Security teams patrol long perimeters over tracks, scrub and ploughed soil, and carry their stores on their backs. They need a six-wheeled, battery-driven unmanned ground vehicle that carries those stores on its deck and keeps watch by day and night. It is driven by radio or finds its own way. Tracks are narrow, so it must turn on the spot, even laden. People walk beside it: anyone at its stern must be able to stop it, and it must stop by itself if the radio link is lost.

It carries the user's own equipment: a laser scanner and a driving camera that look ahead, a 6.4 kg pan-tilt camera (four M8 threads on 124 x 64 mm), two satellite antennas (5/8-11 UNC) and a mesh radio. The user's workshops have hand tools and a hoist. About 25 vehicles are needed a year.

| Need | Target or limit |
|---|---|
| Payload | 350 kg, on at least 0.7 m² of flat deck |
| Empty mass | 650 kg at most |
| Top speed | at least 15 km/h |
| Slope, laden, on soil | climb 15°, and hold there without power |
| Running time, laden, 6 km/h on soil | at least 4 h |
| Rough ground | any wheel 120 mm above or below its neighbour |
| Ground clearance, laden | at least 150 mm everywhere |
| Water | ford 0.4 m; IP54 |
| Air temperature | -10 to +50 °C |
| Pan-tilt camera's axis | at least 1.8 m up |
| Antennas | at least 0.7 m apart |
| Electrical system | 72 V, as the user's chargers |
| Transport | two end to end in a 20-foot container (5.86 m inside; door 2.34 x 2.28 m) |
| Cost | €60,000 a vehicle; €60,000 for all tooling |

---

**Design decisions**

1. **What the weight asks of wheels and drives.** The groups add up to about 735 kg: hull 109, frame 115, arms 108, wheels 114, dampers 22, drives 85, packs 110, electrics 24, arch, guard and sensors 47. That is over the limit, so I size everything for 1,085 kg laden.
   - Climbing 15° on soil with 0.07 rolling resistance takes 1,085·9.81·(sin 15° + 0.07·cos 15°) = 3.5 kN.
   - A wheel carries 1,085·9.81/6 = 1.8 kN on average. For shocks I allow three times that, 5.3 kN, together with 4.3 kN sideways.
   - Turning on the spot drags the four end wheels sideways. With 0.5 side friction and the same rolling resistance it takes about 3.2 kN m.

2. **Two motors, not six.** Car-like steering can't turn on the spot, so the sides run at different speeds. Six hub motors would leave a lone gripping wheel with a sixth of the torque, and need six inverters. Instead, one 5 kW motor a side drives three wheels by chain. It is bought with its 20:1 gearbox, brake and encoder.
   - The gearbox gives 300 N m rated and 450 peak. A 15:33 stage in each arm makes the whole ratio 44:1.
   - Rated pull is 300·2.2/0.317 = 2.1 kN a side, 4.2 in all against 3.5.
   - With the whole 44:1 in the gearbox, the hull chains would see 990 N m, or 20.5 kN. Now the peak is 450/0.0482 = 9.3 kN there and 450/0.0382 = 11.8 kN in an arm. The sealed 530 chain breaks at 45 kN.

3. **Chains that don't notice the suspension.** A chain from the hull straight to a moving axle would change length. So each drive shaft runs inside its arm's hollow pivot, and the chains on both sides of it keep their centres.
   - The shaft's 62 mm ball bearings set the size of the pivot tube, 80 mm outside. It turns in two bronze bushes, whose middles are 81 mm apart. The wheel stands 261.5 mm beyond the outer one, and the ground 445 mm below. The outer one takes (5.3·342.5 + 4.3·445)/81 = 46 kN, or 16 MPa, before the damper's push relieves it.
   - The axle is bent most beside the hub, where it is 35 mm thick: (5.3·74 + 4.3·317)/4.21 = 417 MPa. One gripping wheel puts about 190 MPa of torsion on its 30 mm hexagons. Beside the hub both make √(417² + 3·118²) = 464 MPa, under the 650 at which hardened and tempered 42CrMo4 yields. Fatigue at the hub's edge and the hexagons' corners has yet to be worked out.
   - Idlers in the hull and sliding hub barrels on the arms take up 2 % of chain wear.

4. **Front arms that lead.** All arms are 298 mm long. A trailing front arm would put its pivot at 750 + 269 = 1,019 mm from the middle, outside the sloping bow, which is at 1,007 there. So the front arms lead, the others trail, and all pivots sit amidships on short chains.
   - The arms swing from 7° below to 22° above the standing position, for 142 mm of wheel travel.
   - Each spring has 12.5 coils of 11.5 mm wire: 81,500·11.5⁴/(8·59.5³·12.5) = 68 N/mm. Full bump works it at about 790 MPa, so it is shot-peened.

5. **A narrow belly under a wide deck.** The tyres leave 1,240 mm between them. The tub is 1,030 wide there and widens above them, with scallops for the damper tops. A plain narrow box would need outriggers for the dampers and give little deck.
   - In 2 mm steel the tub would weigh 56·(2·7.85)/(7.5·0.95) = 123 kg instead of 56, and would still need a frame. Glass-fibre lay-up costs hand hours on every vehicle. The cost aim settles it: formed HDPE, from two single-sided or thin-walled tools.

6. **Steel loads, plastic skin.** Two 8 mm side plates, cut to a truss and joined by box tubes, carry pivots, motors, packs and damper towers. Posts carry the deck.
   - HDPE grows about 0.15 mm per metre and kelvin. Air and sun may warm the hull by 40 K. The deck's furthest foot is 1,035 mm from the fixed lashing eyes and moves 1,035·0.00015·40 = 6.2 mm. Its 16 mm sleeve has 7 mm all round in a 30 mm hole, under a rubber washer. The floor screws slide likewise.

7. **Eyes above the load.** The scanner and driving camera stand on a low mast at the bow, the rest on an arch at the stern. Between them lie 546 x 1,470 mm of hatch panels for the payload. A single pole would lift the camera, but the antennas need a bar anyway, so two leaning hoops carry one.

8. **Current, air and stopping.** Two 72 V, 75 Ah packs lie low at either end, and the electrics sit on one aluminium shelf between them.
   - Two stop buttons on the stern ledge and the radio's fail-safe contacts feed a two-channel relay. It opens the contactor and the inverters' torque-off inputs, and lets the brakes close.
   - Fans in the stern draw air out through the motors' radiators. All vents sit high, clear of a ford.
   - Leads end in keyed plugs or ring lugs, with slack under the lid. Coolant hoses run beside the rear pack.

**Making, at 25 a year**

- Tub: vacuum-formed over a raised tool, so that the face on which the frame stands is accurate and the belly stays thickest. Lid: rotationally moulded.
- Frame, guard, rail and arch: laser-cut plate, sawn box tube and bent round tube, welded and powder-coated. No dies of their own.
- Arm cases: milled from 6061. A casting would need patterns in two hands and the same faces machined afterwards.
- Pivots, hubs, shafts and sprockets: turned and milled; journals and bearing seats ground.
- Bought: motors, packs, chains, bearings, dampers, tyres, rims, latches and cased electrics. Scanner, cameras, antennas and radio are the user's own.

**Assembly and service**

1. Fit stern fittings, fans, guard and grommets to the tub.
2. Lower in the welded frame; bolt floor and towers.
3. Screw in the pivot housings; slide in the bench-built arms; set locknuts and sprockets; pin the dampers.
4. Fit idlers, motors and chains, and tension them.
5. Fit pump, packs, shelf, hoses and harness, then the wheels.
6. Dress the lid aside, plug it in and close its 18 latches.

In service, the rear hatch opens onto the shelf and the front one onto a pack. The lid comes off by hoist; windows in the shelf then let a spanner reach the motor chains' idlers.

**Check against the brief**

- Payload: deck area met, 0.80 m²; 350 kg on it to be tested, spread over both panels, once the creep of the HDPE rim under them is worked out for hot days.
- Empty mass: **missed**, about 735 kg. Packs for 4.5 h instead of 5.5 save 110/5.5 = 20 kg, if the running test bears that out at -10 °C too; the other 65, and what the longer wheel travel adds, must come out of frame, arms and wheels, to be worked out anew against the shock loads.
- Speed: met, 6,500/44 rpm at 317 mm radius give 17.7 km/h.
- Slope: met. Climbing needs 250 N m, some 270 with the chains' losses, of the rated 300; the brakes hold 5.6 kN against 2.8.
- Turning on the spot: to be tested; 4.7 kN m at peak torque against 3.2.
- Running time: to be tested. 745 N at 1.67 m/s, 75 % efficiency and 300 W of electrics give about 5.5 h.
- Rough ground: **missed**, laden and empty. The arms allow 142 mm between neighbours, but laden the front ones stand about 7° up, so a front wheel drops only 298·(sin 32.5° − sin 18.5°) = 66 mm before it hangs. Empty it is only 298·(sin 32.5° − sin 25.5°) = 32 mm. It takes longer, softer spring-dampers, and front pivots further forward, as front and middle tyres close up when the arms hang. Stroke, rate and place have to be worked out; turning will take more torque.
- Clearance: met, about 189 mm under the arms' big ends with the tyres flattened 10.
- Ford and IP54: to be tested.
- Temperature: to be tested. The tower screws hold the tub fast, so its wall must flex between them. LiFePO4 mustn't be charged below 0 °C: the packs need heaters, which aren't in the model yet, or charging in a heated room, if the user agrees.
- Camera axis: met, 2,025 mm empty and at least 1,980 laden.
- Antennas: met, 806 mm.
- 72 V: met by the packs. The user must still say whether the chargers suit the 84 V socket and its pilot contacts.
- Stopping: provided at the stern and on lost link; to be tested.
- Driving by radio or by itself, watch by day and night: devices fitted; software to be written and tested.
- User's equipment: mounts met, M8 on 124 x 64 mm and 5/8-11.
- Upkeep with hand tools and hoist: to be tried; pressed sprockets and bearings need hand pullers.
- Transport: met, 2,550 long, about 1,810 wide and 2,130 high with the camera at its worst tilt.
- Cost: not costed; vehicle and tooling have to be, before release. Formed HDPE, die-free metalwork and two bought drives serve it.

Trade-offs that I accept:
- Leading and trailing wheels are chained together, so tyres scrub a little as the arms rise.
- The rear chain's upper run is the tight one going forward, so its idler is loaded whenever the vehicle drives ahead. The chain bends 19° there, so its 9.3 kN peak presses with 3 kN, and more as it wears. Bearing, bolt and stay have yet to be worked out for it.
- The tub's wall runs from 10 mm at the belly to 5 at the rim, so sleeves are picked to the gauged wall.

**Too heavy, and wheels that hang**

Neither the lighter build nor the longer wheel travel is in the model that follows. Both hold up its release, as they change tub, side plates, damper towers, arms and packs.

design.py (build123d, millimetres) builds the pieces and their assembly, and ends with product, the parts list, where each made piece names the folder of its shop programs. Its other words: bodies: what moves as one, the first standing still; joins: how the copies of a body hold; joints: a tree, each at 0 in the pose drawn; stops: copies that meet at the end of a range; loops: pins that close a linkage; couples: gears, screws, belts and cables; rolls: how it runs on the floor; springs: their two ends; cables: drawn only; order: each copy with the way it comes from, and how far; show: about six seconds of the product at work; along: threaded on before the wire is fixed; bends: pressed aside as the other moves; carries: the load of its use; yearly: how many are made in a year; spec: the ratings, loads, sizes and flows of such a product; drives: what moves each axis; tools: tool points with their payload. Part 1 of 5:

FILE: design.py
"""Six-wheeled electric skid-steer ground vehicle. The bow faces -y; +x is its left side."""
import functools
import math
from collections import namedtuple

from build123d import *


def sin(degrees):
    return math.sin(math.radians(degrees))


def cos(degrees):
    return math.cos(math.radians(degrees))


def tan(degrees):
    return math.tan(math.radians(degrees))


# ---------------------------------------------------------------- sizes
SIDES = (1, -1)
PITCH = {3: 0.5, 4: 0.7, 5: 0.8, 6: 1, 8: 1.25, 10: 1.5, 12: 1.75, 14: 1.5, 16: 2, 20: 2.5}  # M14 is the plugs' fine thread
CORE = {3: 2.5, 4: 3.3, 5: 4.2, 6: 5, 8: 6.8, 10: 8.5, 12: 10.2, 14: 12.5, 16: 14, 20: 17.5}
CLEAR = {3: 3.4, 4: 4.5, 5: 5.5, 6: 6.6, 8: 9, 10: 11, 12: 12.5, 16: 16.5}
SLEEVE = {8: 13, 10: 16}  # steel sleeves take the screws' load through HDPE and hollow sections
SLEEVE_HOLE = {d: outside + 0.5 for d, outside in SLEEVE.items()}
SLEEVE_NIP = 0.5  # sleeves come in steps of 0.5; those in a single wall are this much shorter than it, so that it stays squeezed
SLIP_HOLE, SLIP_SEAL, SLIP_SEATED = 30, (16, 50, 3), 2.5  # the shells grow 7 over 40 K, and slide under rubber washers at the floor screws and deck feet
EDGE_BREAK = 0.4  # chamfer on the cut edges of panels and arms that a hand meets; smaller pieces are tumbled

# Tub
WALL = 7.5
# The tub is drawn over a raised tool: its inside, on which the frame seats, is the tool's, and its belly comes out thickest.
# Its wall is drawn even, but runs from 10 at the belly to 5 at the rim: sleeves are picked by the wall gauged at their holes, and seal, grommets and rivets take that range
SAW_RUNOUT = 0.05  # a hole saw of the full size cuts the large holes
BELLY, SPONSON, SCALLOP, KNUCKLE, SEAM, RIM = 320, 824, 933, 1022, 1080, 1120
HULL_X, HULL_Y, TUB_X = 740, 1240, 515
BOW, DRAFT = 22, 3  # the stern slopes like the bow
SCALLOP_Y, SCALLOP_HALF, SCALLOP_FLANK = 385, 190, 25
STEM_R, SPONSON_R, BILGE_R, LOBE_R, SCALLOP_R, KNUCKLE_R, COVE_R = 55, 55, 55, 65, 50, 80, 45
FLOOR, CEILING = BELLY + WALL, SCALLOP + WALL
STERN_Z = 940
STERN_FITTINGS = {"Release handle": (22, -560), "Isolator": (22, -200), "Bilge outlet": (22, 0), "Charge socket": (32, 200)}  # thread, place
ISOLATOR_SCREWS, ISOLATOR_FLANGE = [(u, v) for u in (-24, 24) for v in (-24, 24)], 5
TOW_Z, TOW_GAP, TOW_SHANK, TOW_THREAD, TOW_HOLE = 390, 20, 30, (20, 20), 40  # the tow eyes pass through grommets in the stern
FAN_X, FAN_Z, FAN, FAN_BORE, COWL = 370, 900, (120, 38), 116, (150, 30)  # both blow out, each through the radiator of its side's motor
RADIATOR, RADIATOR_LUG, RADIATOR_TANK, BARB, RADIATOR_BARBS = 45, 25, 40, (14, 15), [(u, -80) for u in (-40, 40)]
INLET_Y, INLET_Z = (-860, 0), 965  # fresh air comes in at the left flank, and passes packs and shelf
FAN_SCREWS = [(u, v) for u in (-52.5, 52.5) for v in (-52.5, 52.5)]  # 120 mm fan, 105 square
FITTING_GASKET, SEATED = 1.5, 1.2  # free and squeezed
DRAINS = [(0, -780), (0, 780)]

# Lid
LID_X, LID_Y, LID_R, LID_DRAFT = 762, 1262, 56, 2
LEDGE, DECK = 1158, 1212
SHOULDER, SHOULDER_R, TOOTH_R, TOOTH_FOOT_R, HUMP_FOOT_R = 30, 18, 14, 10, 30  # teeth, plinth and lamp pods are blended widely, so that the wall stays even
TIGHT = 0.85  # the melt gathers on ridges inside, whose radii exceed the outside's by only this much of the wall
END_TEETH, END_PITCH, SIDE_TEETH, SIDE_PITCH, TOOTH_TOP, TOOTH_FLANK = 7, 228, 11, 215, 44, 30
HUMP_X, HUMP_FRONT, HUMP_BACK, HUMP_SLOPE, HUMP_R, HUMP_CORNER = 695, -1190, 1080, 25, 50, 90
PLINTH, PLINTH_R, PLINTH_EDGE_R, PLINTH_Y = (576, 1496, 25), 45, 18, -265
INSERT, INSERT_HOLE, INSERT_FLANGE = (9, 16), 8.9, (18, 2)  # pressed in from below, so that its screw draws the flange against the wall
PLINTH_TOP = DECK + PLINTH[2]
LAMP_X, LAMP_Y, LAMP_Z, LAMP_TOP, LENS_PITCH, LENS_D, LAMP_SCREW = 349, -1215, 1180, 1205, 46, 32, 68
LAMP_POD, LAMP_POD_R, LAMP_POD_EDGE_R, LAMP_POD_FOOT_R, LAMP_POD_FOOT = (188, 110), 20, 14, 8, LEDGE - 2
PANEL, PANEL_T, OPENING, OPENING_R = (546, 732), 4, (440, 620), 40
PANEL_FOAM, PANEL_SEAL, PANEL_SPACER = 3, 2, (6.4, 12)  # free, and squeezed down to the spacers that lie in it
PANEL_Y = [PLINTH_Y + k * (PANEL[1] / 2 + 3) for k in (-1, 1)]
PANEL_SCREWS = [(x, y) for x in (-245, 245) for y in (-300, 0, 300)]
PULL_Y, PULL_HOLE, PULL_RIVET, PULL_T = (-170, 170), (86, 30), 54, 4
LENS_RING = (28, 2, 3)  # O-ring, fitted with silicone grease: bore, cord, and how far it lies in its hole
LENS_LEAD = (2, 14, 3)  # its lead-in at the inner mouth: length, angle (the stock cutter's, for the 15 of ISO 3601-2), and run-out behind the wall
LATCH_Z, KEEPER_Z, LATCH_RIVET, KEEPER_RIVET = 1052, 1108, 17, 10
HANDLE_X, HANDLE_Y, HANDLE_SPAN, HANDLE_RISE, HANDLE_REACH, HANDLE_BEND = 577, (-955, -80, 795), 230, 68, 120, 35
HANDLE_PLATE = (70, 270, 6)
BEARER, BEARER_X, BEARER_FRONT, BEARER_BACK = (50, 50), 325, -1085, 915  # they carry the deck along the plinth's foot
RAIL_Y, RAIL_Z, EYE_Y = -1047, 1326, -160
CHOCK_X, CHOCK_Y, CHOCK, CHOCK_SCREW = 208, -1045, (100, 40, 25), 30
GLANDS = [(x, -1112) for x in (-88, -42, 0, 46, 88)]
HOOD_AT = (-425, -170)
STOP_BUTTONS = [(x, 1165) for x in (-560, 560)]  # on the ledge behind the deck, struck from above
BUTTON_SEAT_D, BUTTON_SEAT_Z = 40, LEDGE - 3  # spot-faced, as 22 mm operators (IEC 60947-5-1) clamp 6 at most
FOOT_D, FOOT_H, FOOT_Z = 56, 28, DECK + SLIP_SEATED
FOOT_TOP = FOOT_Z + FOOT_H

# Round tube of guard, rail and arch
TUBE_D, TUBE_WALL, TUBE_BEND, RUNG_D, RUNG_WALL = 20, 2, 40, 16, 2
GUARD_TOP, GUARD_PITCH, GUARD_X, GUARD_OUT, GUARD_WRAP = 805, 185, 522, 50, 9
UPRIGHT_X, GUARD_POST_X = (-462, -154, 154, 462), 368
TAB_W, TAB_T, TAB_LONG, TAB_SHORT, TAB_PITCH = 30, 5, 78, 30, 30
ARCH_Y, ARCH_LOW, ARCH_X_LOW, ARCH_X_TOP, ARCH_TAIL, ARCH_LEAN = 740, 1292, 539, 432, 63, 8.5
BAR, BAR_CAP, BAR_Z = (894, 100, 50), 3, 1797
BAR_TOP, BAR_UNDER = BAR_Z + BAR[2] / 2, BAR_Z - BAR[2] / 2
RUNG_Z = (1360, 1516, 1672)
GNSS_X, GNSS_POST, RADIO_X, RADIO_SCREW = 403, 62, -275, 35
HEAD_WAY, RADIO_WAY = 24, 20  # cable holes
HEAD_BOLTS = [(x, y) for x in (-62, 62) for y in (-32, 32)]
HEAD_PLATE, HEAD_PILOT, RISER_H, HANGER, HANGER_WINDOW = (150, 110, 6), 40, 32, (92, 88, 90), (46, 50)
HEAD_Z = BAR_TOP + HEAD_PLATE[2] + RISER_H
TILT_Z, POD_X, POD_DIP = 165, 108, 10
MAST_Z, MAST_TOP, MAST_W, MAST_REACH, MAST_T, SHEET = 1304, 1476, 106, 105, 5, 3
MAST_Y = RAIL_Y - TUBE_D / 2
LIDAR_Z, LIDAR_SCREWS = 1314, [(x, z) for x in (-30, 30) for z in (1356, 1388)]
EYE_SEAT, EYE_SEAT_Y, EYE_SCREW = (56, 50, 25), MAST_Y - 62, 16

# Running gear
TYRE_R, TYRE_W, TRACK, WHEELBASE, TREAD_PITCHES = 317, 280, 1520, 750, 11
CHAIN_PITCH, ROLLER_R, CHAIN_H, CHAIN_GAP, CHAIN_W, TOOTH_W = 15.875, 5.15, 15, 9.5, 24, 8.7  # sealed chain 530 (ISO 10190), 45 kN
PINION_TEETH, WHEEL_TEETH, HULL_TEETH, IDLER_TEETH, REDUCER, TIP_PLAY = 15, 33, 19, 15, 20, 0.15
ARM_LINKS, MOTOR_LINKS, FRONT_LINKS = 62, 68, 46
ARM, ARM_ANGLE, ARM_DROOP, ARM_BUMP = 298, 25.5, 7, 22
TAKE_UP = 10  # the hub barrel slides outward along the arm, for 2 % of chain wear
BIG_END = ARM + TAKE_UP / 2
REACH, PIVOT_Z = ARM * cos(ARM_ANGLE), TYRE_R + ARM * sin(ARM_ANGLE)
AXLES = {"front": (-WHEELBASE, -1), "middle": (0, 1), "rear": (WHEELBASE, 1)}  # the front arms lead, the others trail
PIVOT_Y = {name: y - way * REACH for name, (y, way) in AXLES.items()}
ARM_SMALL_R, ARM_BIG_R, ARM_WALL, ARM_FLOOR, ARM_DEPTH, GASKET_T, COVER_T = 74, 116, 13, 12, 62.5, 0.5, 12
EAR_AT, EAR_R, PORT_D = (120, 114), 20, 62
COVER_SCREW_ANGLES, COVER_SCREW_RUN = ((125, 180, 235), (-80, -27, 27, 80)), (0.1, 0.62)
COVER_THREAD, DOWEL_D, DOWEL_L, DOWEL_RUN = 15, 6, 20, 0.82
DOWEL_FIT, DOWEL_FLOAT = DOWEL_D + 0.03, 1  # the cover takes one dowel in a hole, and the other in a slot that is longer by the float
FILL_AT = (ARM / 2, -61)  # grease goes in here, and a rod feels the chain's slack
JACK_BLOCK, JACK_PITCH, JACK_GAP, JACK_L = (20, 50, 18), 30, 6, 45
# Distances from the centre plane along a pivot, inboard to outboard
PINION_L, SPROCKET_L = 34, 28
TUBE_X, HOUSING_X, PLATE_X, ARM_X = 378, 400, 466, 530
INNER_ROW, OUTER_ROW = TUBE_X - 2 * SPROCKET_L, TUBE_X - SPROCKET_L
PLATE_T, HOUSING_L, HOUSING_D, HOUSING_FLANGE, HOUSING_PCD, HOUSING_BORE = 8, 116, 104, (146, 12), 126, 88
JOURNAL, BUSH_L, BUSH_FLANGE, END_FLOAT, THRUST_T, LOCKNUT = 80, 35, (100, 4), 0.4, 5, (75, 98, 13)
NIPPLE_Z = 40  # grease goes in between the bushes
TUBE_FLANGE, TUBE_PCD, TUBE_SPIGOT, TUBE_BORE = (124, 10), 98, (70, 6), 56
BALL, TAPER = (30, 62, 23.8), (35, 62, 18)  # 3206-2RS and 32007
TUBE_L = ARM_X + TUBE_SPIGOT[1] - TUBE_X
COVER_X = ARM_X + ARM_DEPTH + GASKET_T
BARREL_X, BARREL_L, BARREL_D, BARREL_FLANGE, BARREL_PCD, BARREL_SPIGOT, SEAL = 596, 100, 88, (140, 14), 116, 80, (45, 62, 10)
BARREL_SCREW_ANGLES = (40, 90, 140)
HUB_X, HUB_L, HUB_FLANGE, STUD_PCD, HUB_PILOT = 686, 50, (134, 12), 110, (60, 6)  # ATV 4 x 110, studs M10 x 1.25
WHEEL_X, DISC_T = HUB_X + HUB_L - HUB_PILOT[1], 4
SHAFT_HEX, HEX, HEX_GRIP = 26, 30, 0.05  # across the flats of shafts and axles; sprockets and hubs are drawn on with this interference
HUB_SEAT, AXLE_THREAD, AXLE_RELIEF = 16, (20, 1.5, 23), (17.5, 3)  # the hub's round seat; M20 x 1.5 and its length
HUB_WASHER, CASTLE_NUT, SPLIT_PIN = (21, 46, 4), (30, 16, 10), (4, 36)  # nut DIN 937: across, high, under the slots
CONE_ABUTMENT = 40  # on the small face of a 32007 cone, inside its cage
SHIM = (35.1, CONE_ABUTMENT, 0.5)  # chosen to leave the taper bearings 0.02 to 0.08 of play
NIP, END_WASHER, LOCK_WASHER = 0.5, (44, 6), (13, 19.5, 2)
GROMMET_D = 116
# Spring-dampers
SHOCK_X, SHOCK_TOP, SHOCK_SPREAD, FORK_W, EYE_R = 567.5, 890, 35, 51, 16
EYE_SHIM = (12.2, 18, 1)  # DIN 988, chosen to fill the fork beside the eye
TOWER_Y, TOWER_T, TOWER_L = 375, 5, 130
PACKER, PACKER_BEVEL = (44, 6), (17, 4)
TOWER_Z = SCALLOP - PACKER[1]
TOWER_SLEEVE_L = PACKER[1] + WALL  # picked no shorter than packer and wall, which are bedded in sealant, so that the screws clamp steel on steel
SEAT_TOP, SEAT_LOW, SEAT_D, DAMPER_D, DAMPER_L, ROD_D = 52, 150, 74, 44, 205, 16
SPRING_D, SPRING_WIRE, SPRING_COILS, SPRING_PRELOAD = 71, 11.5, 12.5, 7  # shot-peened; 68 N/mm holds the empty vehicle at about this height, and the laden front arms at 7 degrees
BUMP_STOP = (40, 50)  # it meets the damper over the last 18 of the stroke
BRACKET_Z, BRACKET_W, BRACKET_H, BRACKET_L = 664, 160, 100, 186
BRACKET_BASE, BRACKET_END, BRACKET_TOP, WEB_T, WEB_Y, WEB_HOLES = 10, 20, 15, 8, 55, (42, 90, 138)
CHEEK, CHEEK_Y, CHEEK_SLOT, CHEEK_SLOT_PITCH = (96, 104, 5), 22, (56, 14), 26
BRACKET_SCREWS = [(u, v) for u in (-24, 24) for v in (-32, 12)]
BRACKET_RELIEF, BRACKET_PLATE = 35, (100, 100, 8)  # the relief clears the middle tyre at full bump

# Frame and drives
BOX, BOX_WALL, LIGHT, LIGHT_WALL, BOX_R = 50, 2.5, 40, 2, 5
CROSS = (50, 30)  # the floor's cross tubes lie flat, so that their ends are welded to the side plates all round
MOTOR_TUBE, MOTOR_TUBE_WALL, MOTOR_TUBE_R = (60, 40), 4, 8  # the two under the motor beds take the chains' pull
MOTOR_Y, BED_REACH = (PIVOT_Y["middle"] + PIVOT_Y["rear"]) / 2, 152
PAD, PAD_SCREW = (40, 130, 15), 48
CROSS_Y, MOTOR_TUBE_Y = (-600, -TOWER_Y, -165, TOWER_Y, 600), (MOTOR_Y - BED_REACH, MOTOR_Y + BED_REACH)  # each pivot lies between two cross tubes
CROSS_TOP = FLOOR + PAD[2] + MOTOR_TUBE[1]
CROSS_Z, MOTOR_TUBE_Z, END_PAD_T = CROSS_TOP - CROSS[1] / 2, CROSS_TOP - MOTOR_TUBE[1] / 2, CROSS_TOP - CROSS[1] - FLOOR
TIE_TUBE_Y, TIE_TUBE_Z = 325, 590  # two more cross tubes, on edge above the pivots, keep the side plates from twisting
FLOOR_PADS = [(s * 330, y) for s in SIDES for y in (CROSS_Y[0], MOTOR_TUBE_Y[0], CROSS_Y[-1])]  # under the tubes that stand on the floor
END_PADS, MIDDLE_PADS = ([(x, y) for x, y in FLOOR_PADS if y in tubes] for tubes in (CROSS_Y, MOTOR_TUBE_Y))
SPINE_X, SPINE_Y, SPINE_L, SPINE_Z = 140, 640, 580, CROSS_TOP + LIGHT / 2
LUG = (50, 40, 10)
SHELF, SHELF_T, SHELF_BEND, SHELF_LIP, SHELF_Z = (920, 660), 5, 10, 45, 670
SHELF_SCREWS = [(s * (PLATE_X - LUG[0] / 2), e * 190) for s in SIDES for e in (-1, 1)]
SHELF_WINDOW, NIPPLE_HOLE = (140, 84), 24  # spanners reach the idlers, and a grease gun the middle pivots
SHELF_WINDOWS = [(s * 355, y) for s in SIDES for y in MOTOR_TUBE_Y]
NIPPLE_HOLES = [(s * (HOUSING_X + NIPPLE_Z), PIVOT_Y["middle"]) for s in SIDES]
BEAM_L, BEAM_Z = 1200, CEILING + PAD[2] + BOX / 2
CAP, BUFFER_T = (60, 3), 6
POST_L = DECK - WALL - BEARER[1] - BUFFER_T - CAP[1] - BEAM_Z - BOX / 2
PLATE_TOP, SADDLE_W, SADDLE_PLAY = BEAM_Z + BOX / 2 - BOX_R, 78, 0.6  # each tower beam lies in a saddle, whose cheeks are welded up its webs
PLATE_END = [(635, 352), (635, 422), (545, 550), (435, 590), (TOWER_Y + SADDLE_W / 2, PLATE_TOP), (TOWER_Y - SADDLE_W / 2, PLATE_TOP), (322, 705), (290, SHELF_Z + 5)]  # y, z: the same at bow and stern
PLATE_WINDOWS = [  # they leave a truss with two unbroken chords
    [(-285, 635), (-285, 540), (-107, 540), (-46, 635)], [(-160, 395), (120, 395), (-20, 615)],
    [(8, 635), (150, 412), (290, 635)], [(178, 395), (390, 395), (390, 545), (274, 545)],
]
KEY_HOLE = 18  # the brackets' screws are reached through the side plates
BED_X, BED, BED_T, BED_WINDOW = 238, (104, 2 * BED_REACH + 30), 12, (170, 60)
BED_Z = CROSS_TOP + BED_T
MOTOR_Z = BED_Z + 145  # the gear motor's shaft height
BED_SCREWS = [(u, v) for u in (-29, 29) for v in (-95, 95)]
MOTOR_STACK = (10, 32, 70, 185, 312)  # where encoder, brake, motor and gearbox begin, and the gearbox ends
JACKET_PORTS, JACKET_REACH, JACKET_DROP = (100, 155), 105, 60
STAY, STAY_T, STAY_SLOT, STAY_CAP_T = (LIGHT, 28, 210), 3, (98, 185), 8  # the slot's ends leave each chain 2 % of wear
IDLER, IDLER_SPACER, SLIDER, IDLER_JACK_L = (16.2, 40, 18), (28, 7), (26, 40, 16), 100
PACK_Y, PACK, PACK_RAIL = 665, (500, 450, 245), (440, 45, 8)
PACK_SCREWS = [(x, y) for x in (-195, 195) for y in (-242, 242)]
PACK_Z = SPINE_Z + LIGHT / 2 + PACK_RAIL[2]
PUMP_Y, PUMP_SCREW, PUMP_OUTLET = CROSS_Y[1] + CROSS[0] / 2 + LUG[0] / 2, 60, (0, 44, 70)
UNITS = {  # on the shelf: places, size
    "Inverter": ([(330, MOTOR_Y), (-330, MOTOR_Y)], (170, 170, 75)),
    "Main fuse": ([(45, 240)], (40, 80, 40)),
    "Charge fuse": ([(140, 120)], (30, 60, 35)),
    "Charge contactor": ([(200, 60)], (50, 70, 60)),
    "Fuse block": ([(-30, -30)], (60, 128, 35)),
    "Earth bar": ([(-205, 60)], (25, 100, 20)),
    "Contactor": ([(-55, 240)], (60, 70, 75)),
    "Busbar": ([(-160, 210)], (35, 110, 35)),
    "Converter 24 V": ([(-345, -200)], (130, 180, 55)),
    "Converter 12 V": ([(-215, -240)], (75, 100, 35)),
    "Safety relay": ([(-215, -95)], (45, 90, 90)),
    "Computer": ([(310, -200)], (210, 180, 70)),
    "Ethernet switch": ([(125, -230)], (100, 110, 40)),
    "Navigation unit": ([(125, -60)], (80, 70, 35)),
}
UNIT_LIP, UNIT_LIP_T, TERMINAL_H = 16, 4, 10
BOARD_AT, BOARD, BOARD_T, BOARD_CORNER, BOARD_HOLES, SPACER_H = (-50, -170), (160, 100), 1.6, 3, [(x, y) for x in (-74, 0, 74) for y in (-44, 44)], 8
BOARD_PLUGS = {"pump": (-64, 28), "lamps": (-45, 28), "supply": (-24, 28), "safety": (8, 28), "contactor": (26, 28), "left brake": (44, 28), "right brake": (62, 28), "CAN": (44, -32)}  # pin 1
MOTOR_STUDS = (130, 115)
SHORT_SLOT, LONG_SLOT, TRIM_T = (90, 36), (170, 36), 2.5
SHELF_SLOTS = {SHORT_SLOT: [(s * MOTOR_STUDS[0], MOTOR_Y + s * MOTOR_STUDS[1]) for s in SIDES] + [(0, PUMP_Y + PUMP_OUTLET[1])], LONG_SLOT: [(0, MOTOR_Y)]}


# ---------------------------------------------------------------- helpers
UP, DOWN = (0, 0, 1), (0, 0, -1)
STANDING = (Align.CENTER, Align.CENTER, Align.MIN)
Bore = namedtuple("Bore", "at along d depth kind", defaults=("plain",))  # kind: plain, stopped, reamed, tapped (through) or blind (tapped)


def both_ways(half):
    return [*half, *[(-u, v) for u, v in half[::-1]]]


def polar(d, count, start=0, at=(0, 0)):
    return [(at[0] + d / 2 * cos(start + 360 * k / count), at[1] + d / 2 * sin(start + 360 * k / count)) for k in range(count)]


def spaced(count, pitch):
    return [(k - (count - 1) / 2) * pitch for k in range(count)]


def from_top(spots, z, d, depth, kind="plain"):
    return [Bore((x, y, z), DOWN, d, depth, kind) for x, y in spots]


def into(place, spots, d, depth):
    """Holes square into a wall; place stands on its outer face, z outward."""
    return [Bore(tuple(Plane(place).from_local_coords((u, v, 0))), tuple(-Plane(place).z_dir), d, depth) for u, v in spots]


def drill(bores):
    cutters = []
    for b in bores:
        mouth = Plane(b.at, z_dir=b.along)
        if b.kind == "blind":
            cutters += [Solid.make_cylinder(b.d / 2, b.depth, mouth), Solid.make_cylinder(CORE[b.d] / 2, b.depth + 3 * PITCH[b.d], mouth)]
        else:
            cutters.append(Solid.make_cylinder(b.d / 2, b.depth + 1, mouth.offset(-1)))
        if b.kind == "stopped":
            cutters.append(Solid.make_cone(b.d / 2, 0, 0.3 * b.d, mouth.offset(b.depth)))
    add(cutters, mode=Mode.SUBTRACT)


def disc(d, z0, z1, at=(0, 0), mode=Mode.ADD):
    with Locations((*at, z0)):
        Cylinder(d / 2, z1 - z0, align=STANDING, mode=mode)


def block(w, d, z0, z1, at=(0, 0), mode=Mode.ADD):
    with Locations((*at, z0)):
        Box(w, d, z1 - z0, align=STANDING, mode=mode)


def chamfered(contour):
    """(diameter, z) corners; a third number breaks that corner by so much."""
    out = []
    for k, (d, z, *c) in enumerate(contour):
        if not c:
            out.append((d, z))
            continue
        for other in (contour[k - 1], contour[(k + 1) % len(contour)]):
            run = math.hypot((other[0] - d) / 2, other[1] - z)
            out.append((d + (other[0] - d) * c[0] / run, z + (other[1] - z) * c[0] / run))
    return out


def half_section(contour):
    with BuildSketch(Plane.XZ) as section:
        Polygon(*[(d / 2, z) for d, z in chamfered(contour)], align=None)
    return section.sketch


def round_corners(sketch, points, radii):
    for (u, v), r in zip(points, radii):
        fillet([p for p in sketch.vertices() if abs(abs(p.X) - abs(u)) + abs(p.Y - v) < 0.01], r)


def break_edges(piece, *ends):
    """Chamfer the outline of the lowest (0) or the highest (-1) face."""
    levels = piece.faces().filter_by(Axis.Z).sort_by(Axis.Z)
    chamfer([e for k in ends for e in levels[k].outer_wire().edges()], EDGE_BREAK)


def two_circles(r0, r1, distance):
    """Two circles on the x axis and the straights that touch both."""
    lean = math.degrees(math.asin((r1 - r0) / distance))
    a, b = (-r0 * sin(lean), r0 * cos(lean)), (distance - r1 * sin(lean), r1 * cos(lean))
    with BuildSketch() as outline:
        with BuildLine():
            Line(a, b)
            ThreePointArc(b, (distance + r1, 0), (b[0], -b[1]))
            Line((b[0], -b[1]), (a[0], -a[1]))
            ThreePointArc((a[0], -a[1]), (-r0, 0), a)
        make_face()
    return outline.sketch


def bends_of(corners, radius):
    """Where each bend of a path begins, its middle, and where it ends."""
    out = []
    for a, b, c in zip(*(map(Vector, corners[k:]) for k in range(3))):
        back, on = (a - b).normalized(), (c - b).normalized()
        half = back.get_angle(on) / 2
        out.append((b + back * (radius / tan(half)), b + (back + on).normalized() * (radius / sin(half) - radius), b + on * (radius / tan(half))))
    return out


def bent(corners, radius, d, wall=0):
    bends = bends_of(corners, radius)
    ends = [Vector(corners[0]), *[p for start, _, end in bends for p in (start, end)], Vector(corners[-1])]
    path = Wire([*[Edge.make_line(a, b) for a, b in zip(ends[::2], ends[1::2])], *[Edge.make_three_point_arc(*b) for b in bends]])
    with BuildPart() as piece:
        with BuildSketch(Plane(ends[0], z_dir=ends[1] - ends[0])):
            Circle(d / 2)
            if wall:
                Circle(d / 2 - wall, mode=Mode.SUBTRACT)
        sweep(path=path)
    return piece.part


def turned(contour, bores=()):
    with BuildPart() as piece:
        revolve(half_section(contour), Axis.Z)
        if bores:
            drill(bores)
    return piece.part


def plate(w, d, t, r=0, bores=()):
    with BuildPart() as piece:
        with BuildSketch():
            RectangleRounded(w, d, r) if r else Rectangle(w, d)
        extrude(amount=t)
        if bores:
            drill(bores)
    return piece.part


def box_tube(length, bores=(), size=(BOX, BOX), wall=BOX_WALL, r=BOX_R):
    """Along x, about its middle."""
    with BuildPart() as piece:
        with BuildSketch(Plane.YZ):
            RectangleRounded(*size, r)
            RectangleRounded(size[0] - 2 * wall, size[1] - 2 * wall, r - wall, mode=Mode.SUBTRACT)
        extrude(amount=length / 2, both=True)
        if bores:
            drill(bores)
    return piece.part


def light_tube(length):
    return box_tube(length, size=(LIGHT, LIGHT), wall=LIGHT_WALL)


def notched_tube(length, notches):
    """Along z from 0, with its ends notched to sit on 20 mm tube."""
    with BuildPart() as piece:
        disc(RUNG_D, 0, length)
        disc(RUNG_D - 2 * RUNG_WALL, 0, length, mode=Mode.SUBTRACT)
        drill(notches)
    return piece.part


NOTCH_SET = 7  # from a notched end to the axis of the tube that it sits on


def notch(z, lean=0):
    return Bore((-TUBE_D * cos(lean), 0, z - TUBE_D * sin(lean)), (cos(lean), 0, sin(lean)), TUBE_D, 2 * TUBE_D)


def frame(origin, x_dir, z_dir):
    return Location(Plane(origin, x_dir, z_dir))


def facing(origin, outward):
    """On a wall: z outward, y up the wall."""
    return frame(origin, Vector(UP).cross(Vector(outward)), outward)


def on_bow(x, z, end=-1):
    return facing((x, end * (HULL_Y - (KNUCKLE - z) * tan(BOW)), z), (0, end * cos(BOW), -sin(BOW)))


def on_tub_side(side, y, z):
    return facing((side * (TUB_X - (SPONSON - z) * tan(DRAFT)), y, z), (side * cos(DRAFT), 0, -sin(DRAFT)))


def on_flank(side, y, z):
    return facing((side * (HULL_X - (KNUCKLE - z) * tan(DRAFT)), y, z), (side * cos(DRAFT), 0, -sin(DRAFT)))


def round_the_rim(half_x, half_y, z, lean, every):
    """At every tooth of the lid, or at every second one."""
    ends = [facing((x, s * half_y, z), (0, s * cos(lean), sin(lean))) for s in SIDES for x in spaced(END_TEETH, END_PITCH)[every - 1::every]]
    return ends + [facing((s * half_x, y, z), (s * cos(lean), 0, sin(lean))) for s in SIDES for y in spaced(SIDE_TEETH, SIDE_PITCH)[::every]]


FLIP = Rot(180, 0, 0)
LATCHES = round_the_rim(*(v + (LATCH_Z - KNUCKLE) * tan(DRAFT) for v in (HULL_X, HULL_Y)), LATCH_Z, -DRAFT, 2)
KEEPERS = round_the_rim(*(v - (KEEPER_Z - SEAM) * tan(LID_DRAFT) for v in (LID_X, LID_Y)), KEEPER_Z, LID_DRAFT, 2)
RIM_TEETH = round_the_rim(*(v - (LEDGE - SEAM) * tan(LID_DRAFT) for v in (LID_X, LID_Y)), LEDGE, 0, 1)
LAMPS = [facing((s * LAMP_X, LAMP_Y + (LAMP_Z - LAMP_POD_FOOT) * tan(LID_DRAFT), LAMP_Z), (0, -cos(LID_DRAFT), sin(LID_DRAFT))) for s in SIDES]
LAMP_PODS = [(s * LAMP_X, LAMP_Y + LAMP_POD[1] / 2) for s in SIDES]
BRACKETS = [on_tub_side(s, e * TOWER_Y, BRACKET_Z) for s in SIDES for e in (-1, 1)]
TOWERS = [(s * SHOCK_X, e * TOWER_Y) for s in SIDES for e in (-1, 1)]
FANS = [on_bow(s * FAN_X, FAN_Z, 1) for s in SIDES]
INLETS = [on_flank(1, y, INLET_Z) for y in INLET_Y]
STERN = {name: on_bow(x, STERN_Z, 1) for name, (_, x) in STERN_FITTINGS.items()}
TOW_EYES = [on_bow(s * SPINE_X, TOW_Z, 1) for s in SIDES]
GUARD = on_bow(0, GUARD_TOP)
GUARD_TABS = [(GUARD * Pos(x, -2 * GUARD_PITCH * low) * Rot(0, 0, 180 * (not low)), TAB_LONG if (x == 0) == low else TAB_SHORT) for low in (False, True) for x in spaced(3, GUARD_POST_X)]
HOOP_H = (BAR_Z - ARCH_LOW) / cos(ARCH_LEAN)
HOOP_Y = BAR[1] / 2 + TUBE_D / 2 + (BAR_Z - ARCH_LOW) * tan(ARCH_LEAN)
FEET = [(s * BEARER_X, y) for y in (RAIL_Y, ARCH_Y - HOOP_Y, ARCH_Y + HOOP_Y) for s in SIDES]
LASHING_EYES = [(s * BEARER_X, EYE_Y) for s in SIDES]
HANDLE_FEET = [(s * HANDLE_X, y + v) for s in SIDES for y in HANDLE_Y for v in spaced(2, HANDLE_SPAN)]
CHOCK_SCREWS = [(s * CHOCK_X + u, CHOCK_Y) for s in SIDES for u in (-CHOCK_SCREW, CHOCK_SCREW)]
PANEL_INSERTS = [(u, y + v) for y in PANEL_Y for u, v in PANEL_SCREWS]


def pad_screws(pads):
    return [(x, y + v) for x, y in pads for v in (-PAD_SCREW, PAD_SCREW)]


# ---------------------------------------------------------------- hull
def tub_body(top, skin=0):
    """The tub filled solid up to top; with a skin, the room inside it."""
    def wall(half, level, lean):
        return lambda z: half - skin / cos(lean) - (level - z) * tan(lean)

    def lengthwise(part, z0, z1, x0, x1):
        return [e for e in part.edges() if z0 < (e @ 0.5).Z < z1 and x0 < abs((e @ 0.5).X) < x1 and abs((e @ 0.5).Y) < LID_Y and abs((e % 0.5).X) < 0.2]

    side, flank, bow, band = wall(TUB_X, SPONSON, DRAFT), wall(HULL_X, KNUCKLE, DRAFT), wall(HULL_Y, KNUCKLE, BOW), wall(HULL_Y, KNUCKLE, DRAFT)
    belly, sponson, ceiling, knuckle = BELLY + skin, SPONSON + skin, SCALLOP + skin, KNUCKLE + skin * sin((BOW + DRAFT) / 2) / cos((BOW - DRAFT) / 2)
    half = SCALLOP_HALF + skin * tan(45 - SCALLOP_FLANK / 2)
    mouth, long, head = half + (SCALLOP - SPONSON) * tan(SCALLOP_FLANK), LID_Y + 50, top + 2 * STEM_R
    with BuildPart() as tub:
        with BuildSketch(Plane.YZ) as underside:
            scallop = [(SCALLOP_Y - mouth, sponson), (SCALLOP_Y - half, ceiling), (SCALLOP_Y + half, ceiling), (SCALLOP_Y + mouth, sponson)]
            Polygon(*both_ways([*scallop, (long, sponson), (long, head)]), align=None)
            round_corners(underside, scallop, (LOBE_R - skin, SCALLOP_R + skin, SCALLOP_R + skin, LOBE_R - skin))
        extrude(amount=LID_X, both=True)
        with BuildSketch(Plane.XZ):
            Polygon(*both_ways([(flank(z), z) for z in (SPONSON - 10, head + 10)]), align=None)
        extrude(amount=long, both=True, mode=Mode.INTERSECT)
        fillet(lengthwise(tub, belly, top, TUB_X, LID_X), SPONSON_R - skin)
        with BuildSketch(Plane.XZ) as section:
            Polygon(*both_ways([(side(z), z) for z in (belly, top)]), align=None)
            round_corners(section, [(side(belly), belly)], [BILGE_R - skin])
        extrude(amount=long, both=True)
        fillet(lengthwise(tub, sponson - 1, ceiling + 1, side(sponson) - 1, side(ceiling) + 1), COVE_R + skin)
        with BuildSketch(Plane.YZ) as profile:
            Polygon(*both_ways([(bow(z), z) for z in (BELLY - 10, knuckle)] + [(band(top), top)]), align=None)
            round_corners(profile, [(bow(knuckle), knuckle)], [KNUCKLE_R - skin])
        extrude(amount=LID_X, both=True, mode=Mode.INTERSECT)
        bows = tub.faces().filter_by(GeomType.PLANE).filter_by(lambda f: abs(abs(f.normal_at().Y) - cos(BOW)) < 1e-4)
        fillet([f.edges().sort_by(Axis.Z)[0] for f in bows], STEM_R - skin)
    return tub.part


def tub_holes():
    through = WALL + 2
    holes = [b for s in SIDES for y in PIVOT_Y.values() for b in into(on_tub_side(s, y, PIVOT_Z), [(0, 0)], GROMMET_D - SAW_RUNOUT, through)]
    holes += [b for p in LATCHES for b in into(p, [(-LATCH_RIVET, 0), (LATCH_RIVET, 0)], 4.1, through)]
    holes += [b for p in BRACKETS for b in into(p, BRACKET_SCREWS, SLEEVE_HOLE[8], through)]
    holes += [b for p, run in GUARD_TABS for b in into(p, [(0, run), (0, run + TAB_PITCH)], SLEEVE_HOLE[8], through)]
    holes += [b for p in FANS + INLETS for b in into(p, [(0, 0)], FAN_BORE - SAW_RUNOUT, through) + into(p, FAN_SCREWS, CLEAR[4], through)]
    holes += [b for name, (d, _) in STERN_FITTINGS.items() for b in into(STERN[name], [(0, 0)], d + 0.5, through)] + into(STERN["Isolator"], ISOLATOR_SCREWS, CLEAR[5], through)
    holes += [b for p in TOW_EYES for b in into(p, [(0, 0)], TOW_HOLE, through)]
    holes += [Bore((x, y, z), UP, d, through) for spots, z, d in ((pad_screws(FLOOR_PADS), BELLY, SLIP_HOLE), (pad_screws(TOWERS), SCALLOP, SLEEVE_HOLE[10]), (DRAINS, BELLY, 22.5)) for x, y in spots]
    return holes


def make_tub():
    with BuildPart() as tub:
        add(tub_body(RIM))
        add(tub_body(RIM + 5, WALL), mode=Mode.SUBTRACT)
        drill(tub_holes())
    return tub.part


def skirt_plan(z, inset):
    less = (z - SEAM) * tan(LID_DRAFT) + inset
    RectangleRounded(2 * (LID_X - less), 2 * (LID_Y - less), LID_R - less)


def rim_notches(skin):
    """They chamfer the lid's shoulder between its teeth."""
    over = 10
    low, tooth = LEDGE - SHOULDER - skin / cos(45) - over, TOOTH_TOP / 2 - skin / cos(TOOTH_FLANK)
    with BuildPart() as notches:
        block(2 * (LID_X + 2 * over), 2 * (LID_Y + 2 * over), low, LEDGE + over)
        with BuildSketch(Plane.XY.offset(low)):
            skirt_plan(LEDGE - SHOULDER, -over)
        extrude(amount=LEDGE + over - low, taper=45, mode=Mode.SUBTRACT)
        with BuildSketch(*[Plane(p) for p in RIM_TEETH]):
            Polygon(*both_ways([(tooth - v * tan(TOOTH_FLANK), v) for v in (-2 * SHOULDER, over + 1)]), align=None)
        extrude(amount=2 * SHOULDER, both=True, mode=Mode.SUBTRACT)
        flanks, floors = ({e for f in notches.faces() if abs(f.normal_at().Z + sin(a)) < 1e-3 for e in f.edges()} for a in (TOOTH_FLANK, 45))
        fillet([e for e in notches.edges() if e in flanks and e in floors], TOOTH_FOOT_R + TIGHT * skin)
    return notches.part


def lid_boss(size, corner, edge, slope, at, z0, z1, skin):
    inset = skin * tan(45 - slope / 2)
    with BuildPart() as boss:
        with BuildSketch(Plane.XY.offset(z0 - skin)):
            with Locations(at):
                RectangleRounded(size[0] - 2 * inset, size[1] - 2 * inset, corner - inset)
        extrude(amount=z1 - z0, taper=slope)
        fillet(boss.faces().sort_by(Axis.Z)[-1].edges(), edge - skin)
    return boss.part


def lid_body(foot, skin=0):
    """The lid filled solid, down to foot; with a skin, the room inside it."""
    hump_in = skin * tan(45 - HUMP_SLOPE / 2)
    with BuildPart() as lid:
        with BuildSketch(Plane.XY.offset(foot)):
            skirt_plan(foot, skin)
        extrude(amount=LEDGE - skin - foot, taper=LID_DRAFT)
        fillet(lid.faces().sort_by(Axis.Z)[-1].edges(), SHOULDER_R - skin)
        add(rim_notches(skin), mode=Mode.SUBTRACT)
        fillet(lid.edges(Select.NEW), TOOTH_R - skin)
        with BuildSketch(Plane.XY.offset(LEDGE - skin)):
            with Locations((0, (HUMP_FRONT + HUMP_BACK) / 2)):
                RectangleRounded(2 * (HUMP_X - hump_in), HUMP_BACK - HUMP_FRONT - 2 * hump_in, HUMP_CORNER - hump_in)
        extrude(amount=DECK - LEDGE, taper=HUMP_SLOPE)
        fillet(lid.faces().sort_by(Axis.Z)[-1].edges(), HUMP_R - skin)
        fillet(lid.faces().filter_by(Axis.Z).sort_by(Axis.Z)[1].inner_wires()[0].edges(), HUMP_FOOT_R + skin)
        add(lid_boss(PLINTH, PLINTH_R, PLINTH_EDGE_R, HUMP_SLOPE, (0, PLINTH_Y), DECK, PLINTH_TOP, skin))
        fillet(lid.faces().filter_by(Axis.Z).sort_by(Axis.Z)[2].inner_wires()[0].edges(), PLINTH_EDGE_R + TIGHT * skin)
        add([lid_boss(LAMP_POD, LAMP_POD_R, LAMP_POD_EDGE_R, LID_DRAFT, at, LAMP_POD_FOOT, LAMP_TOP, skin) for at in LAMP_PODS])
        fillet(lid.edges(Select.NEW), LAMP_POD_FOOT_R + TIGHT * skin)
    return lid.part


def hatches():
    return [Pos(0, y) * RectangleRounded(*OPENING, OPENING_R, mode=Mode.PRIVATE) for y in PANEL_Y]


def lid_holes():
    through = WALL + 2
    holes = [b for p in KEEPERS for b in into(p, [(-KEEPER_RIVET, 0), (KEEPER_RIVET, 0)], 4.1, through)]
    holes += [b for p in LAMPS for us, d in ((spaced(3, LENS_PITCH), LENS_D), (spaced(2, 2 * LAMP_SCREW), CLEAR[4])) for b in into(p, [(u, 0) for u in us], d, through)]
    for spots, d in ((FEET, SLIP_HOLE), (LASHING_EYES, SLEEVE_HOLE[10]), (HANDLE_FEET + CHOCK_SCREWS, SLEEVE_HOLE[8]), (GLANDS, 16.5), ([HOOD_AT], 32.5)):
        holes += from_top(spots, DECK, d, through)
    return holes + from_top(PANEL_INSERTS, PLINTH_TOP, INSERT_HOLE, through) + from_top(STOP_BUTTONS, BUTTON_SEAT_Z, 22.5, through)


def lens_lead():
    """It opens wider than the seated O-ring, and ends short of it; z = 0 is the lamp pod's face."""
    long, angle, run_out = LENS_LEAD
    return turned([(0, -WALL - run_out), (LENS_D + 2 * (long + run_out) * tan(angle), -WALL - run_out), (LENS_D - 2 * (WALL - long) * tan(angle), 0), (0, 0)])


def make_lid():
    with BuildPart() as lid:
        add(lid_body(SEAM))
        add(lid_body(SEAM - 5, WALL), mode=Mode.SUBTRACT)
        with BuildSketch(Plane.XY.offset(PLINTH_TOP)):
            add(hatches())
        extrude(amount=-2 * WALL, mode=Mode.SUBTRACT)
        for at in STOP_BUTTONS:
            disc(BUTTON_SEAT_D, BUTTON_SEAT_Z, LEDGE, at, Mode.SUBTRACT)
        drill(lid_holes())
        with Locations(*[p * Pos(u, 0) for p in LAMPS for u in spaced(3, LENS_PITCH)]):
            add(lens_lead(), mode=Mode.SUBTRACT)
    return lid.part


def make_lid_seal():
    """Push-on edge seal, joined to a loop. Its hollow crown presses on the lid's skirt, and stops it under the shoulder."""
    x, y = (v + (RIM - KNUCKLE) * tan(DRAFT) for v in (HULL_X, HULL_Y))
    squeeze, crown = 2, 15

    def loop(out, mode=Mode.ADD):
        RectangleRounded(2 * (x + out), 2 * (y + out), STEM_R + out, mode=mode)

    with BuildPart() as seal:
        with BuildSketch(Plane.XY.offset(-5)):
            skirt_plan(RIM, WALL - squeeze)
        extrude(amount=crown + 5)
        chamfer(seal.faces().sort_by(Axis.Z)[-1].edges(), 9)
        with BuildSketch(Plane.XY.offset(-12)):
            loop(4)
        extrude(amount=7)
        for out, inner, z0, z1 in ((-WALL - 4, None, -12, crown), (-0.3, -WALL - 0.3, -12, 0), (5, -WALL, 3, 9)):
            with BuildSketch(Plane.XY.offset(z0)):
                loop(out)
                if inner:
                    loop(inner, Mode.SUBTRACT)
            extrude(amount=z1 - z0, mode=Mode.SUBTRACT)
    return seal.part


def make_deck_panel():
    with BuildPart() as panel:
        with BuildSketch():
            RectangleRounded(*PANEL, 14)
            with Locations(*PANEL_SCREWS):
                Circle(CLEAR[6] / 2, mode=Mode.SUBTRACT)
            with Locations(*[(0, y) for y in PULL_Y]):
                RectangleRounded(*PULL_HOLE, 5, mode=Mode.SUBTRACT)
        extrude(amount=PANEL_T)
        break_edges(panel, -1)
        drill(panel_holes())
    return panel.part


def panel_holes():
    return from_top([(s * PULL_RIVET, y) for y in PULL_Y for s in SIDES], PANEL_T, 4.1, PANEL_T)


def make_panel_gasket():
    with BuildPart() as gasket:
        with BuildSketch():
            RectangleRounded(*PANEL, 14)
            RectangleRounded(*OPENING, OPENING_R, mode=Mode.SUBTRACT)
            with Locations(*PANEL_SCREWS):
                Circle(PANEL_SPACER[1] / 2 + 0.5, mode=Mode.SUBTRACT)
        extrude(amount=PANEL_FOAM)
    return gasket.part


def make_flush_pull():
    with BuildPart() as pull:
        with BuildSketch():
            RectangleRounded(2 * PULL_RIVET + 18, PULL_HOLE[1] + 16, 8)
        extrude(amount=PULL_T)
        with BuildSketch():
            RectangleRounded(PULL_HOLE[0] - 0.6, PULL_HOLE[1] - 0.6, 5)
        extrude(amount=-18)
        block(PULL_HOLE[0] - 8, PULL_HOLE[1] - 8, -15, PULL_T, mode=Mode.SUBTRACT)
        drill(from_top([(s * PULL_RIVET, 0) for s in SIDES], PULL_T, 4.1, PULL_T))
    return pull.part


def make_latch():
    """Over-centre draw latch, shut: base, lever, trunnion and adjustable loop."""
    with BuildPart() as latch:
        block(2 * LATCH_RIVET + 10, 16, 0, 2)
        block(22, 34, 0, 2, (0, -5))
        for s in SIDES:
            block(2, 22, 2, 33, (s * 10, -11))
        with BuildSketch(Plane((0, -14, 24), z_dir=(0, -sin(9), cos(9)), x_dir=(1, 0, 0))):
            with Locations((0, -46)):
                RectangleRounded(24, 96, 7)
                RectangleRounded(14, 74, 4, mode=Mode.SUBTRACT)
        extrude(amount=6)
        with Locations((0, -10, 27)):
            Cylinder(4, 36, rotation=(0, 90, 0))
        with Locations((0, -18, 27)):
            Cylinder(3, 60, rotation=(90, 0, 0))
        with BuildSketch(Plane.XY.offset(25)) as loop:
            Polygon((0, 0), (24, 44), (-24, 44), align=None)
            fillet(loop.vertices().group_by(Axis.Y)[-1], 7)
            offset(amount=-4, mode=Mode.SUBTRACT)
        extrude(amount=4)
        drill(from_top([(s * LATCH_RIVET, 0) for s in SIDES], 2, 4.1, 2))
    return latch.part


def make_keeper():
    with BuildPart() as keeper:
        block(2 * KEEPER_RIVET + 12, 16, 0, 2)
        with BuildSketch(Plane.YZ):
            Polygon((-6, 0), (-6, 2), (-18, 2), (-18, 11.5), (-15, 11.5), (-15, 14), (-22, 14), (-22, 0), align=None)
        extrude(amount=7, both=True)
        drill(from_top([(s * KEEPER_RIVET, 0) for s in SIDES], 2, 4.1, 2))
    return keeper.part


def make_lamp():
    """Three-lens LED lamp; its two bosses bear on the inside of the pocket at z = 0."""
    with BuildPart() as lamp:
        block(2 * LAMP_SCREW + 9, 24, -28, -4)
        for s in SIDES:
            disc(9, -4, 0, (s * LAMP_SCREW, 0))
        barrel, groove, (low, high) = LENS_D - 0.4, LENS_D - 1.6 * LENS_RING[1], (LENS_RING[2] + s * 1.3 for s in (-1, 1))
        with Locations(*[(u, 0, 0) for u in spaced(3, LENS_PITCH)]):
            add(turned([(0, -4), (20, -4), (barrel, -1), (barrel, low), (groove, low), (groove, high), (barrel, high), (barrel, 5), (LENS_D - 12, 7), (0, 7)]))
        drill(from_top([(s * LAMP_SCREW, 0) for s in SIDES], 0, 4, 11, "blind"))
    return lamp.part


def make_lens_ring():
    with BuildPart() as ring:
        Torus((LENS_RING[0] + LENS_RING[1]) / 2, LENS_RING[1] / 2)
    return ring.part


def handle_path():
    half = [(0, -HANDLE_SPAN / 2, 0), (0, -HANDLE_SPAN / 2, HANDLE_RISE), (HANDLE_REACH, -HANDLE_SPAN / 2, HANDLE_RISE)]
    return half + [(x, -y, z) for x, y, z in half[::-1]]


def handle_holes():
    return [Bore((0, v, 0), UP, 8, 16, "blind") for v in spaced(2, HANDLE_SPAN)]


def make_handle():
    with BuildPart() as handle:
        add(bent(handle_path(), HANDLE_BEND, TUBE_D))
        drill(handle_holes())
    return handle.part


def make_handle_plate():
    return plate(*HANDLE_PLATE, 15, from_top([(0, v) for v in spaced(2, HANDLE_SPAN)], HANDLE_PLATE[2], CLEAR[8], HANDLE_PLATE[2]))


def chock_holes():
    return [Bore((s * CHOCK_SCREW, 0, 0), UP, 8, 14, "blind") for s in SIDES]


def make_deck_chock():
    return plate(*CHOCK, bores=chock_holes())


def bearer_holes():
    middle = (BEARER_FRONT + BEARER_BACK) / 2
    spots = [y - middle for x, y in FEET + LASHING_EYES if x > 0]
    return [b for u in spots for b in (Bore((u, 0, BEARER[1] / 2), DOWN, CLEAR[10], BOX_WALL + 1), Bore((u, 0, -BEARER[1] / 2), UP, 22, BOX_WALL + 1))]


def make_deck_bearer():
    return box_tube(BEARER_BACK - BEARER_FRONT, bearer_holes(), BEARER)


def make_cable_hood():
    """Sealed deck junction box on an M32 stub."""
    with BuildPart() as hood:
        block(90, 190, 0, 60)
        fillet([e for e in hood.edges() if e.center().Z > 1], 16)
        disc(46, 60, 72, (0, -55))
        disc(32, -24, 0)
    return hood.part


def make_lashing_eye():
    with BuildPart() as eye:
        disc(28, 0, 22)
        with Locations((0, 0, 44)):
            Torus(21, 6, rotation=(90, 0, 0))
        disc(10, 0, 19, mode=Mode.SUBTRACT)
    return eye.part


# ---------------------------------------------------------------- guard, rail, side brackets
def guard_path():
    return [(-GUARD_X, 0, -GUARD_WRAP), (-GUARD_X, 0, GUARD_OUT), (GUARD_X, 0, GUARD_OUT), (GUARD_X, 0, -GUARD_WRAP)]


def make_guard_rail():
    return bent(guard_path(), TUBE_BEND, TUBE_D, TUBE_WALL)


UPRIGHT = (GUARD_PITCH - 2 * NOTCH_SET, [notch(-NOTCH_SET), notch(GUARD_PITCH - NOTCH_SET)])
GUARD_POST = (GUARD_OUT - TAB_T - NOTCH_SET, [notch(GUARD_OUT - TAB_T)])


def make_guard_upright():
    return notched_tube(*UPRIGHT)


def make_guard_post():
    return notched_tube(*GUARD_POST)


def guard_tab(run):
    with BuildPart() as tab:
        with BuildSketch():
            SlotCenterToCenter(run + TAB_PITCH, TAB_W, rotation=90)
            with Locations(*[(0, (run - TAB_PITCH) / 2 + v) for v in (0, TAB_PITCH)]):
                Circle(CLEAR[8] / 2, mode=Mode.SUBTRACT)
        extrude(amount=TAB_T)
    return tab.part


def make_long_tab():
    return guard_tab(TAB_LONG)


def make_short_tab():
    return guard_tab(TAB_SHORT)


BACKING = (40, 70, 12)


def backing_holes():
    return from_top([(0, v) for v in spaced(2, TAB_PITCH)], BACKING[2], 8, BACKING[2], "tapped")


def make_backing_plate():
    return plate(*BACKING, 6, backing_holes())


def rail_path():
    rise = RAIL_Z - FOOT_TOP
    return [(-BEARER_X, 0, 0), (-BEARER_X, 0, rise), (BEARER_X, 0, rise), (BEARER_X, 0, 0)]


def make_deck_rail():
    return bent(rail_path(), TUBE_BEND, TUBE_D, TUBE_WALL)

FOOT = [(0, 0), (FOOT_D, 0, 1), (FOOT_D, FOOT_H, 5), (0, FOOT_H)]
FOOT_HOLE = Bore((0, 0, 0), UP, 10, 17, "blind")


def make_foot():
    return turned(FOOT, [FOOT_HOLE])


def bracket_holes():
    return from_top(BRACKET_SCREWS, BRACKET_BASE, 8, BRACKET_BASE, "tapped")


def make_bracket_base():
    return plate(BRACKET_W, BRACKET_H, BRACKET_BASE, 3, bracket_holes())


def make_bracket_plate():
    return plate(*BRACKET_PLATE, 10, from_top(BRACKET_SCREWS, BRACKET_PLATE[2], CLEAR[8], BRACKET_PLATE[2]))


def make_bracket_end():
    with BuildPart() as end:
        with BuildSketch():
            Polygon(*both_ways([(WEB_Y + WEB_T, -BRACKET_H / 2), (BRACKET_W / 2, BRACKET_RELIEF - BRACKET_H / 2), (BRACKET_W / 2, BRACKET_H / 2)]), align=None)
        extrude(amount=BRACKET_END)
    return end.part


WEB_L, WEB_H = BRACKET_L - BRACKET_BASE - BRACKET_END, BRACKET_H - BRACKET_TOP


def make_bracket_top():
    return plate(BRACKET_W, WEB_L, BRACKET_TOP)


def make_bracket_web():
    with BuildPart() as web:
        with BuildSketch():
            Rectangle(WEB_L, WEB_H, align=(Align.MIN, Align.CENTER))
            with Locations(*[(u, 4) for u in WEB_HOLES]):
                SlotOverall(38, 22, rotation=90, mode=Mode.SUBTRACT)
        extrude(amount=WEB_T)
    return web.part


def make_bracket_cheek():
    """Two stand on each bracket, between the spring-dampers."""
    with BuildPart() as cheek:
        with BuildSketch() as outline:
            Rectangle(*CHEEK[:2])
            fillet(outline.vertices().group_by(Axis.Y)[-1], 8)
            with Locations(*[(0, v) for v in spaced(3, CHEEK_SLOT_PITCH)]):
                SlotOverall(*CHEEK_SLOT, mode=Mode.SUBTRACT)
        extrude(amount=CHEEK[2])
    return cheek.part


# ---------------------------------------------------------------- sensor mast
def mast_holes():
    return [Bore((x, -MAST_T, z - MAST_Z), (0, 1, 0), CLEAR[5], MAST_T) for x, z in LIDAR_SCREWS] + from_top([(s * EYE_SCREW, EYE_SEAT_Y - MAST_Y) for s in SIDES], MAST_TOP - MAST_Z, CLEAR[5], MAST_T)


MAST_WING = (LIDAR_Z + 92 - MAST_Z, MAST_TOP - MAST_Z - 2 * MAST_T - 1, 62)  # from, to, reach


def make_mast():
    """Back plate with a visor over the lidar."""
    high = MAST_TOP - MAST_Z
    with BuildPart() as mast:
        with BuildSketch(Plane.YZ) as profile:
            Polygon((0, 0), (0, high), (-MAST_REACH, high), (-MAST_REACH, high - MAST_T), (-MAST_T, high - MAST_T), (-MAST_T, 0), align=None)
            round_corners(profile, [(0, high), (MAST_T, high - MAST_T)], (2 * MAST_T, MAST_T))
        extrude(amount=MAST_W / 2, both=True)
        drill(mast_holes())
    return mast.part


def make_mast_cheek():
    low, high, reach = MAST_WING
    with BuildPart() as cheek:
        with BuildSketch():
            Polygon((0, low), (14, low), (reach, high + MAST_T + 1), (MAST_T + 1, high + MAST_T + 1), (0, high), align=None)
        extrude(amount=SHEET)
    return cheek.part


def make_lidar():
    """Housing of a 270 degree scanner; its back is y = 0."""
    with BuildPart() as lidar:
        with BuildSketch() as plan:
            Rectangle(100, 104, align=(Align.CENTER, Align.MAX))
            fillet(plan.vertices().group_by(Axis.Y)[0], 42)
        extrude(amount=89)
        chamfer(lidar.faces().sort_by(Axis.Z)[-1].edges(), 3)
        block(9, 6, 62, 89, (0, -104), Mode.SUBTRACT)
        drill([Bore((x, 0, z - LIDAR_Z), (0, -1, 0), 5, 10, "blind") for x, z in LIDAR_SCREWS])
    return lidar.part


def make_lidar_window():
    return turned([(0, 0), (54, 0), (80, 42), (80, 54, 4), (50, 62), (0, 62)])


def seat_holes():
    return from_top([(s * EYE_SCREW, 0) for s in SIDES], EYE_SEAT[2], CLEAR[5], EYE_SEAT[2])


def make_camera_seat():
    return plate(*EYE_SEAT, bores=seat_holes())


def make_drive_camera():
    with BuildPart() as camera:
        block(60, 58, 0, 53)
        fillet(camera.edges().filter_by(Axis.Y), 9)
        with Locations(Location((0, -29, 27), (90, 0, 0))):
            disc(34, 0, 7)
            disc(24, 4, 7, mode=Mode.SUBTRACT)
        drill([Bore((s * EYE_SCREW, 0, 0), UP, 5, 12, "blind") for s in SIDES])
    return camera.part


# ---------------------------------------------------------------- arch
def hoop_path():
    half = [(ARCH_X_LOW, 0, 0), (ARCH_X_TOP, HOOP_H, 0), (ARCH_X_TOP - ARCH_TAIL, HOOP_H, 0)]
    return [(-x, y, z) for x, y, z in half[::-1]] + half
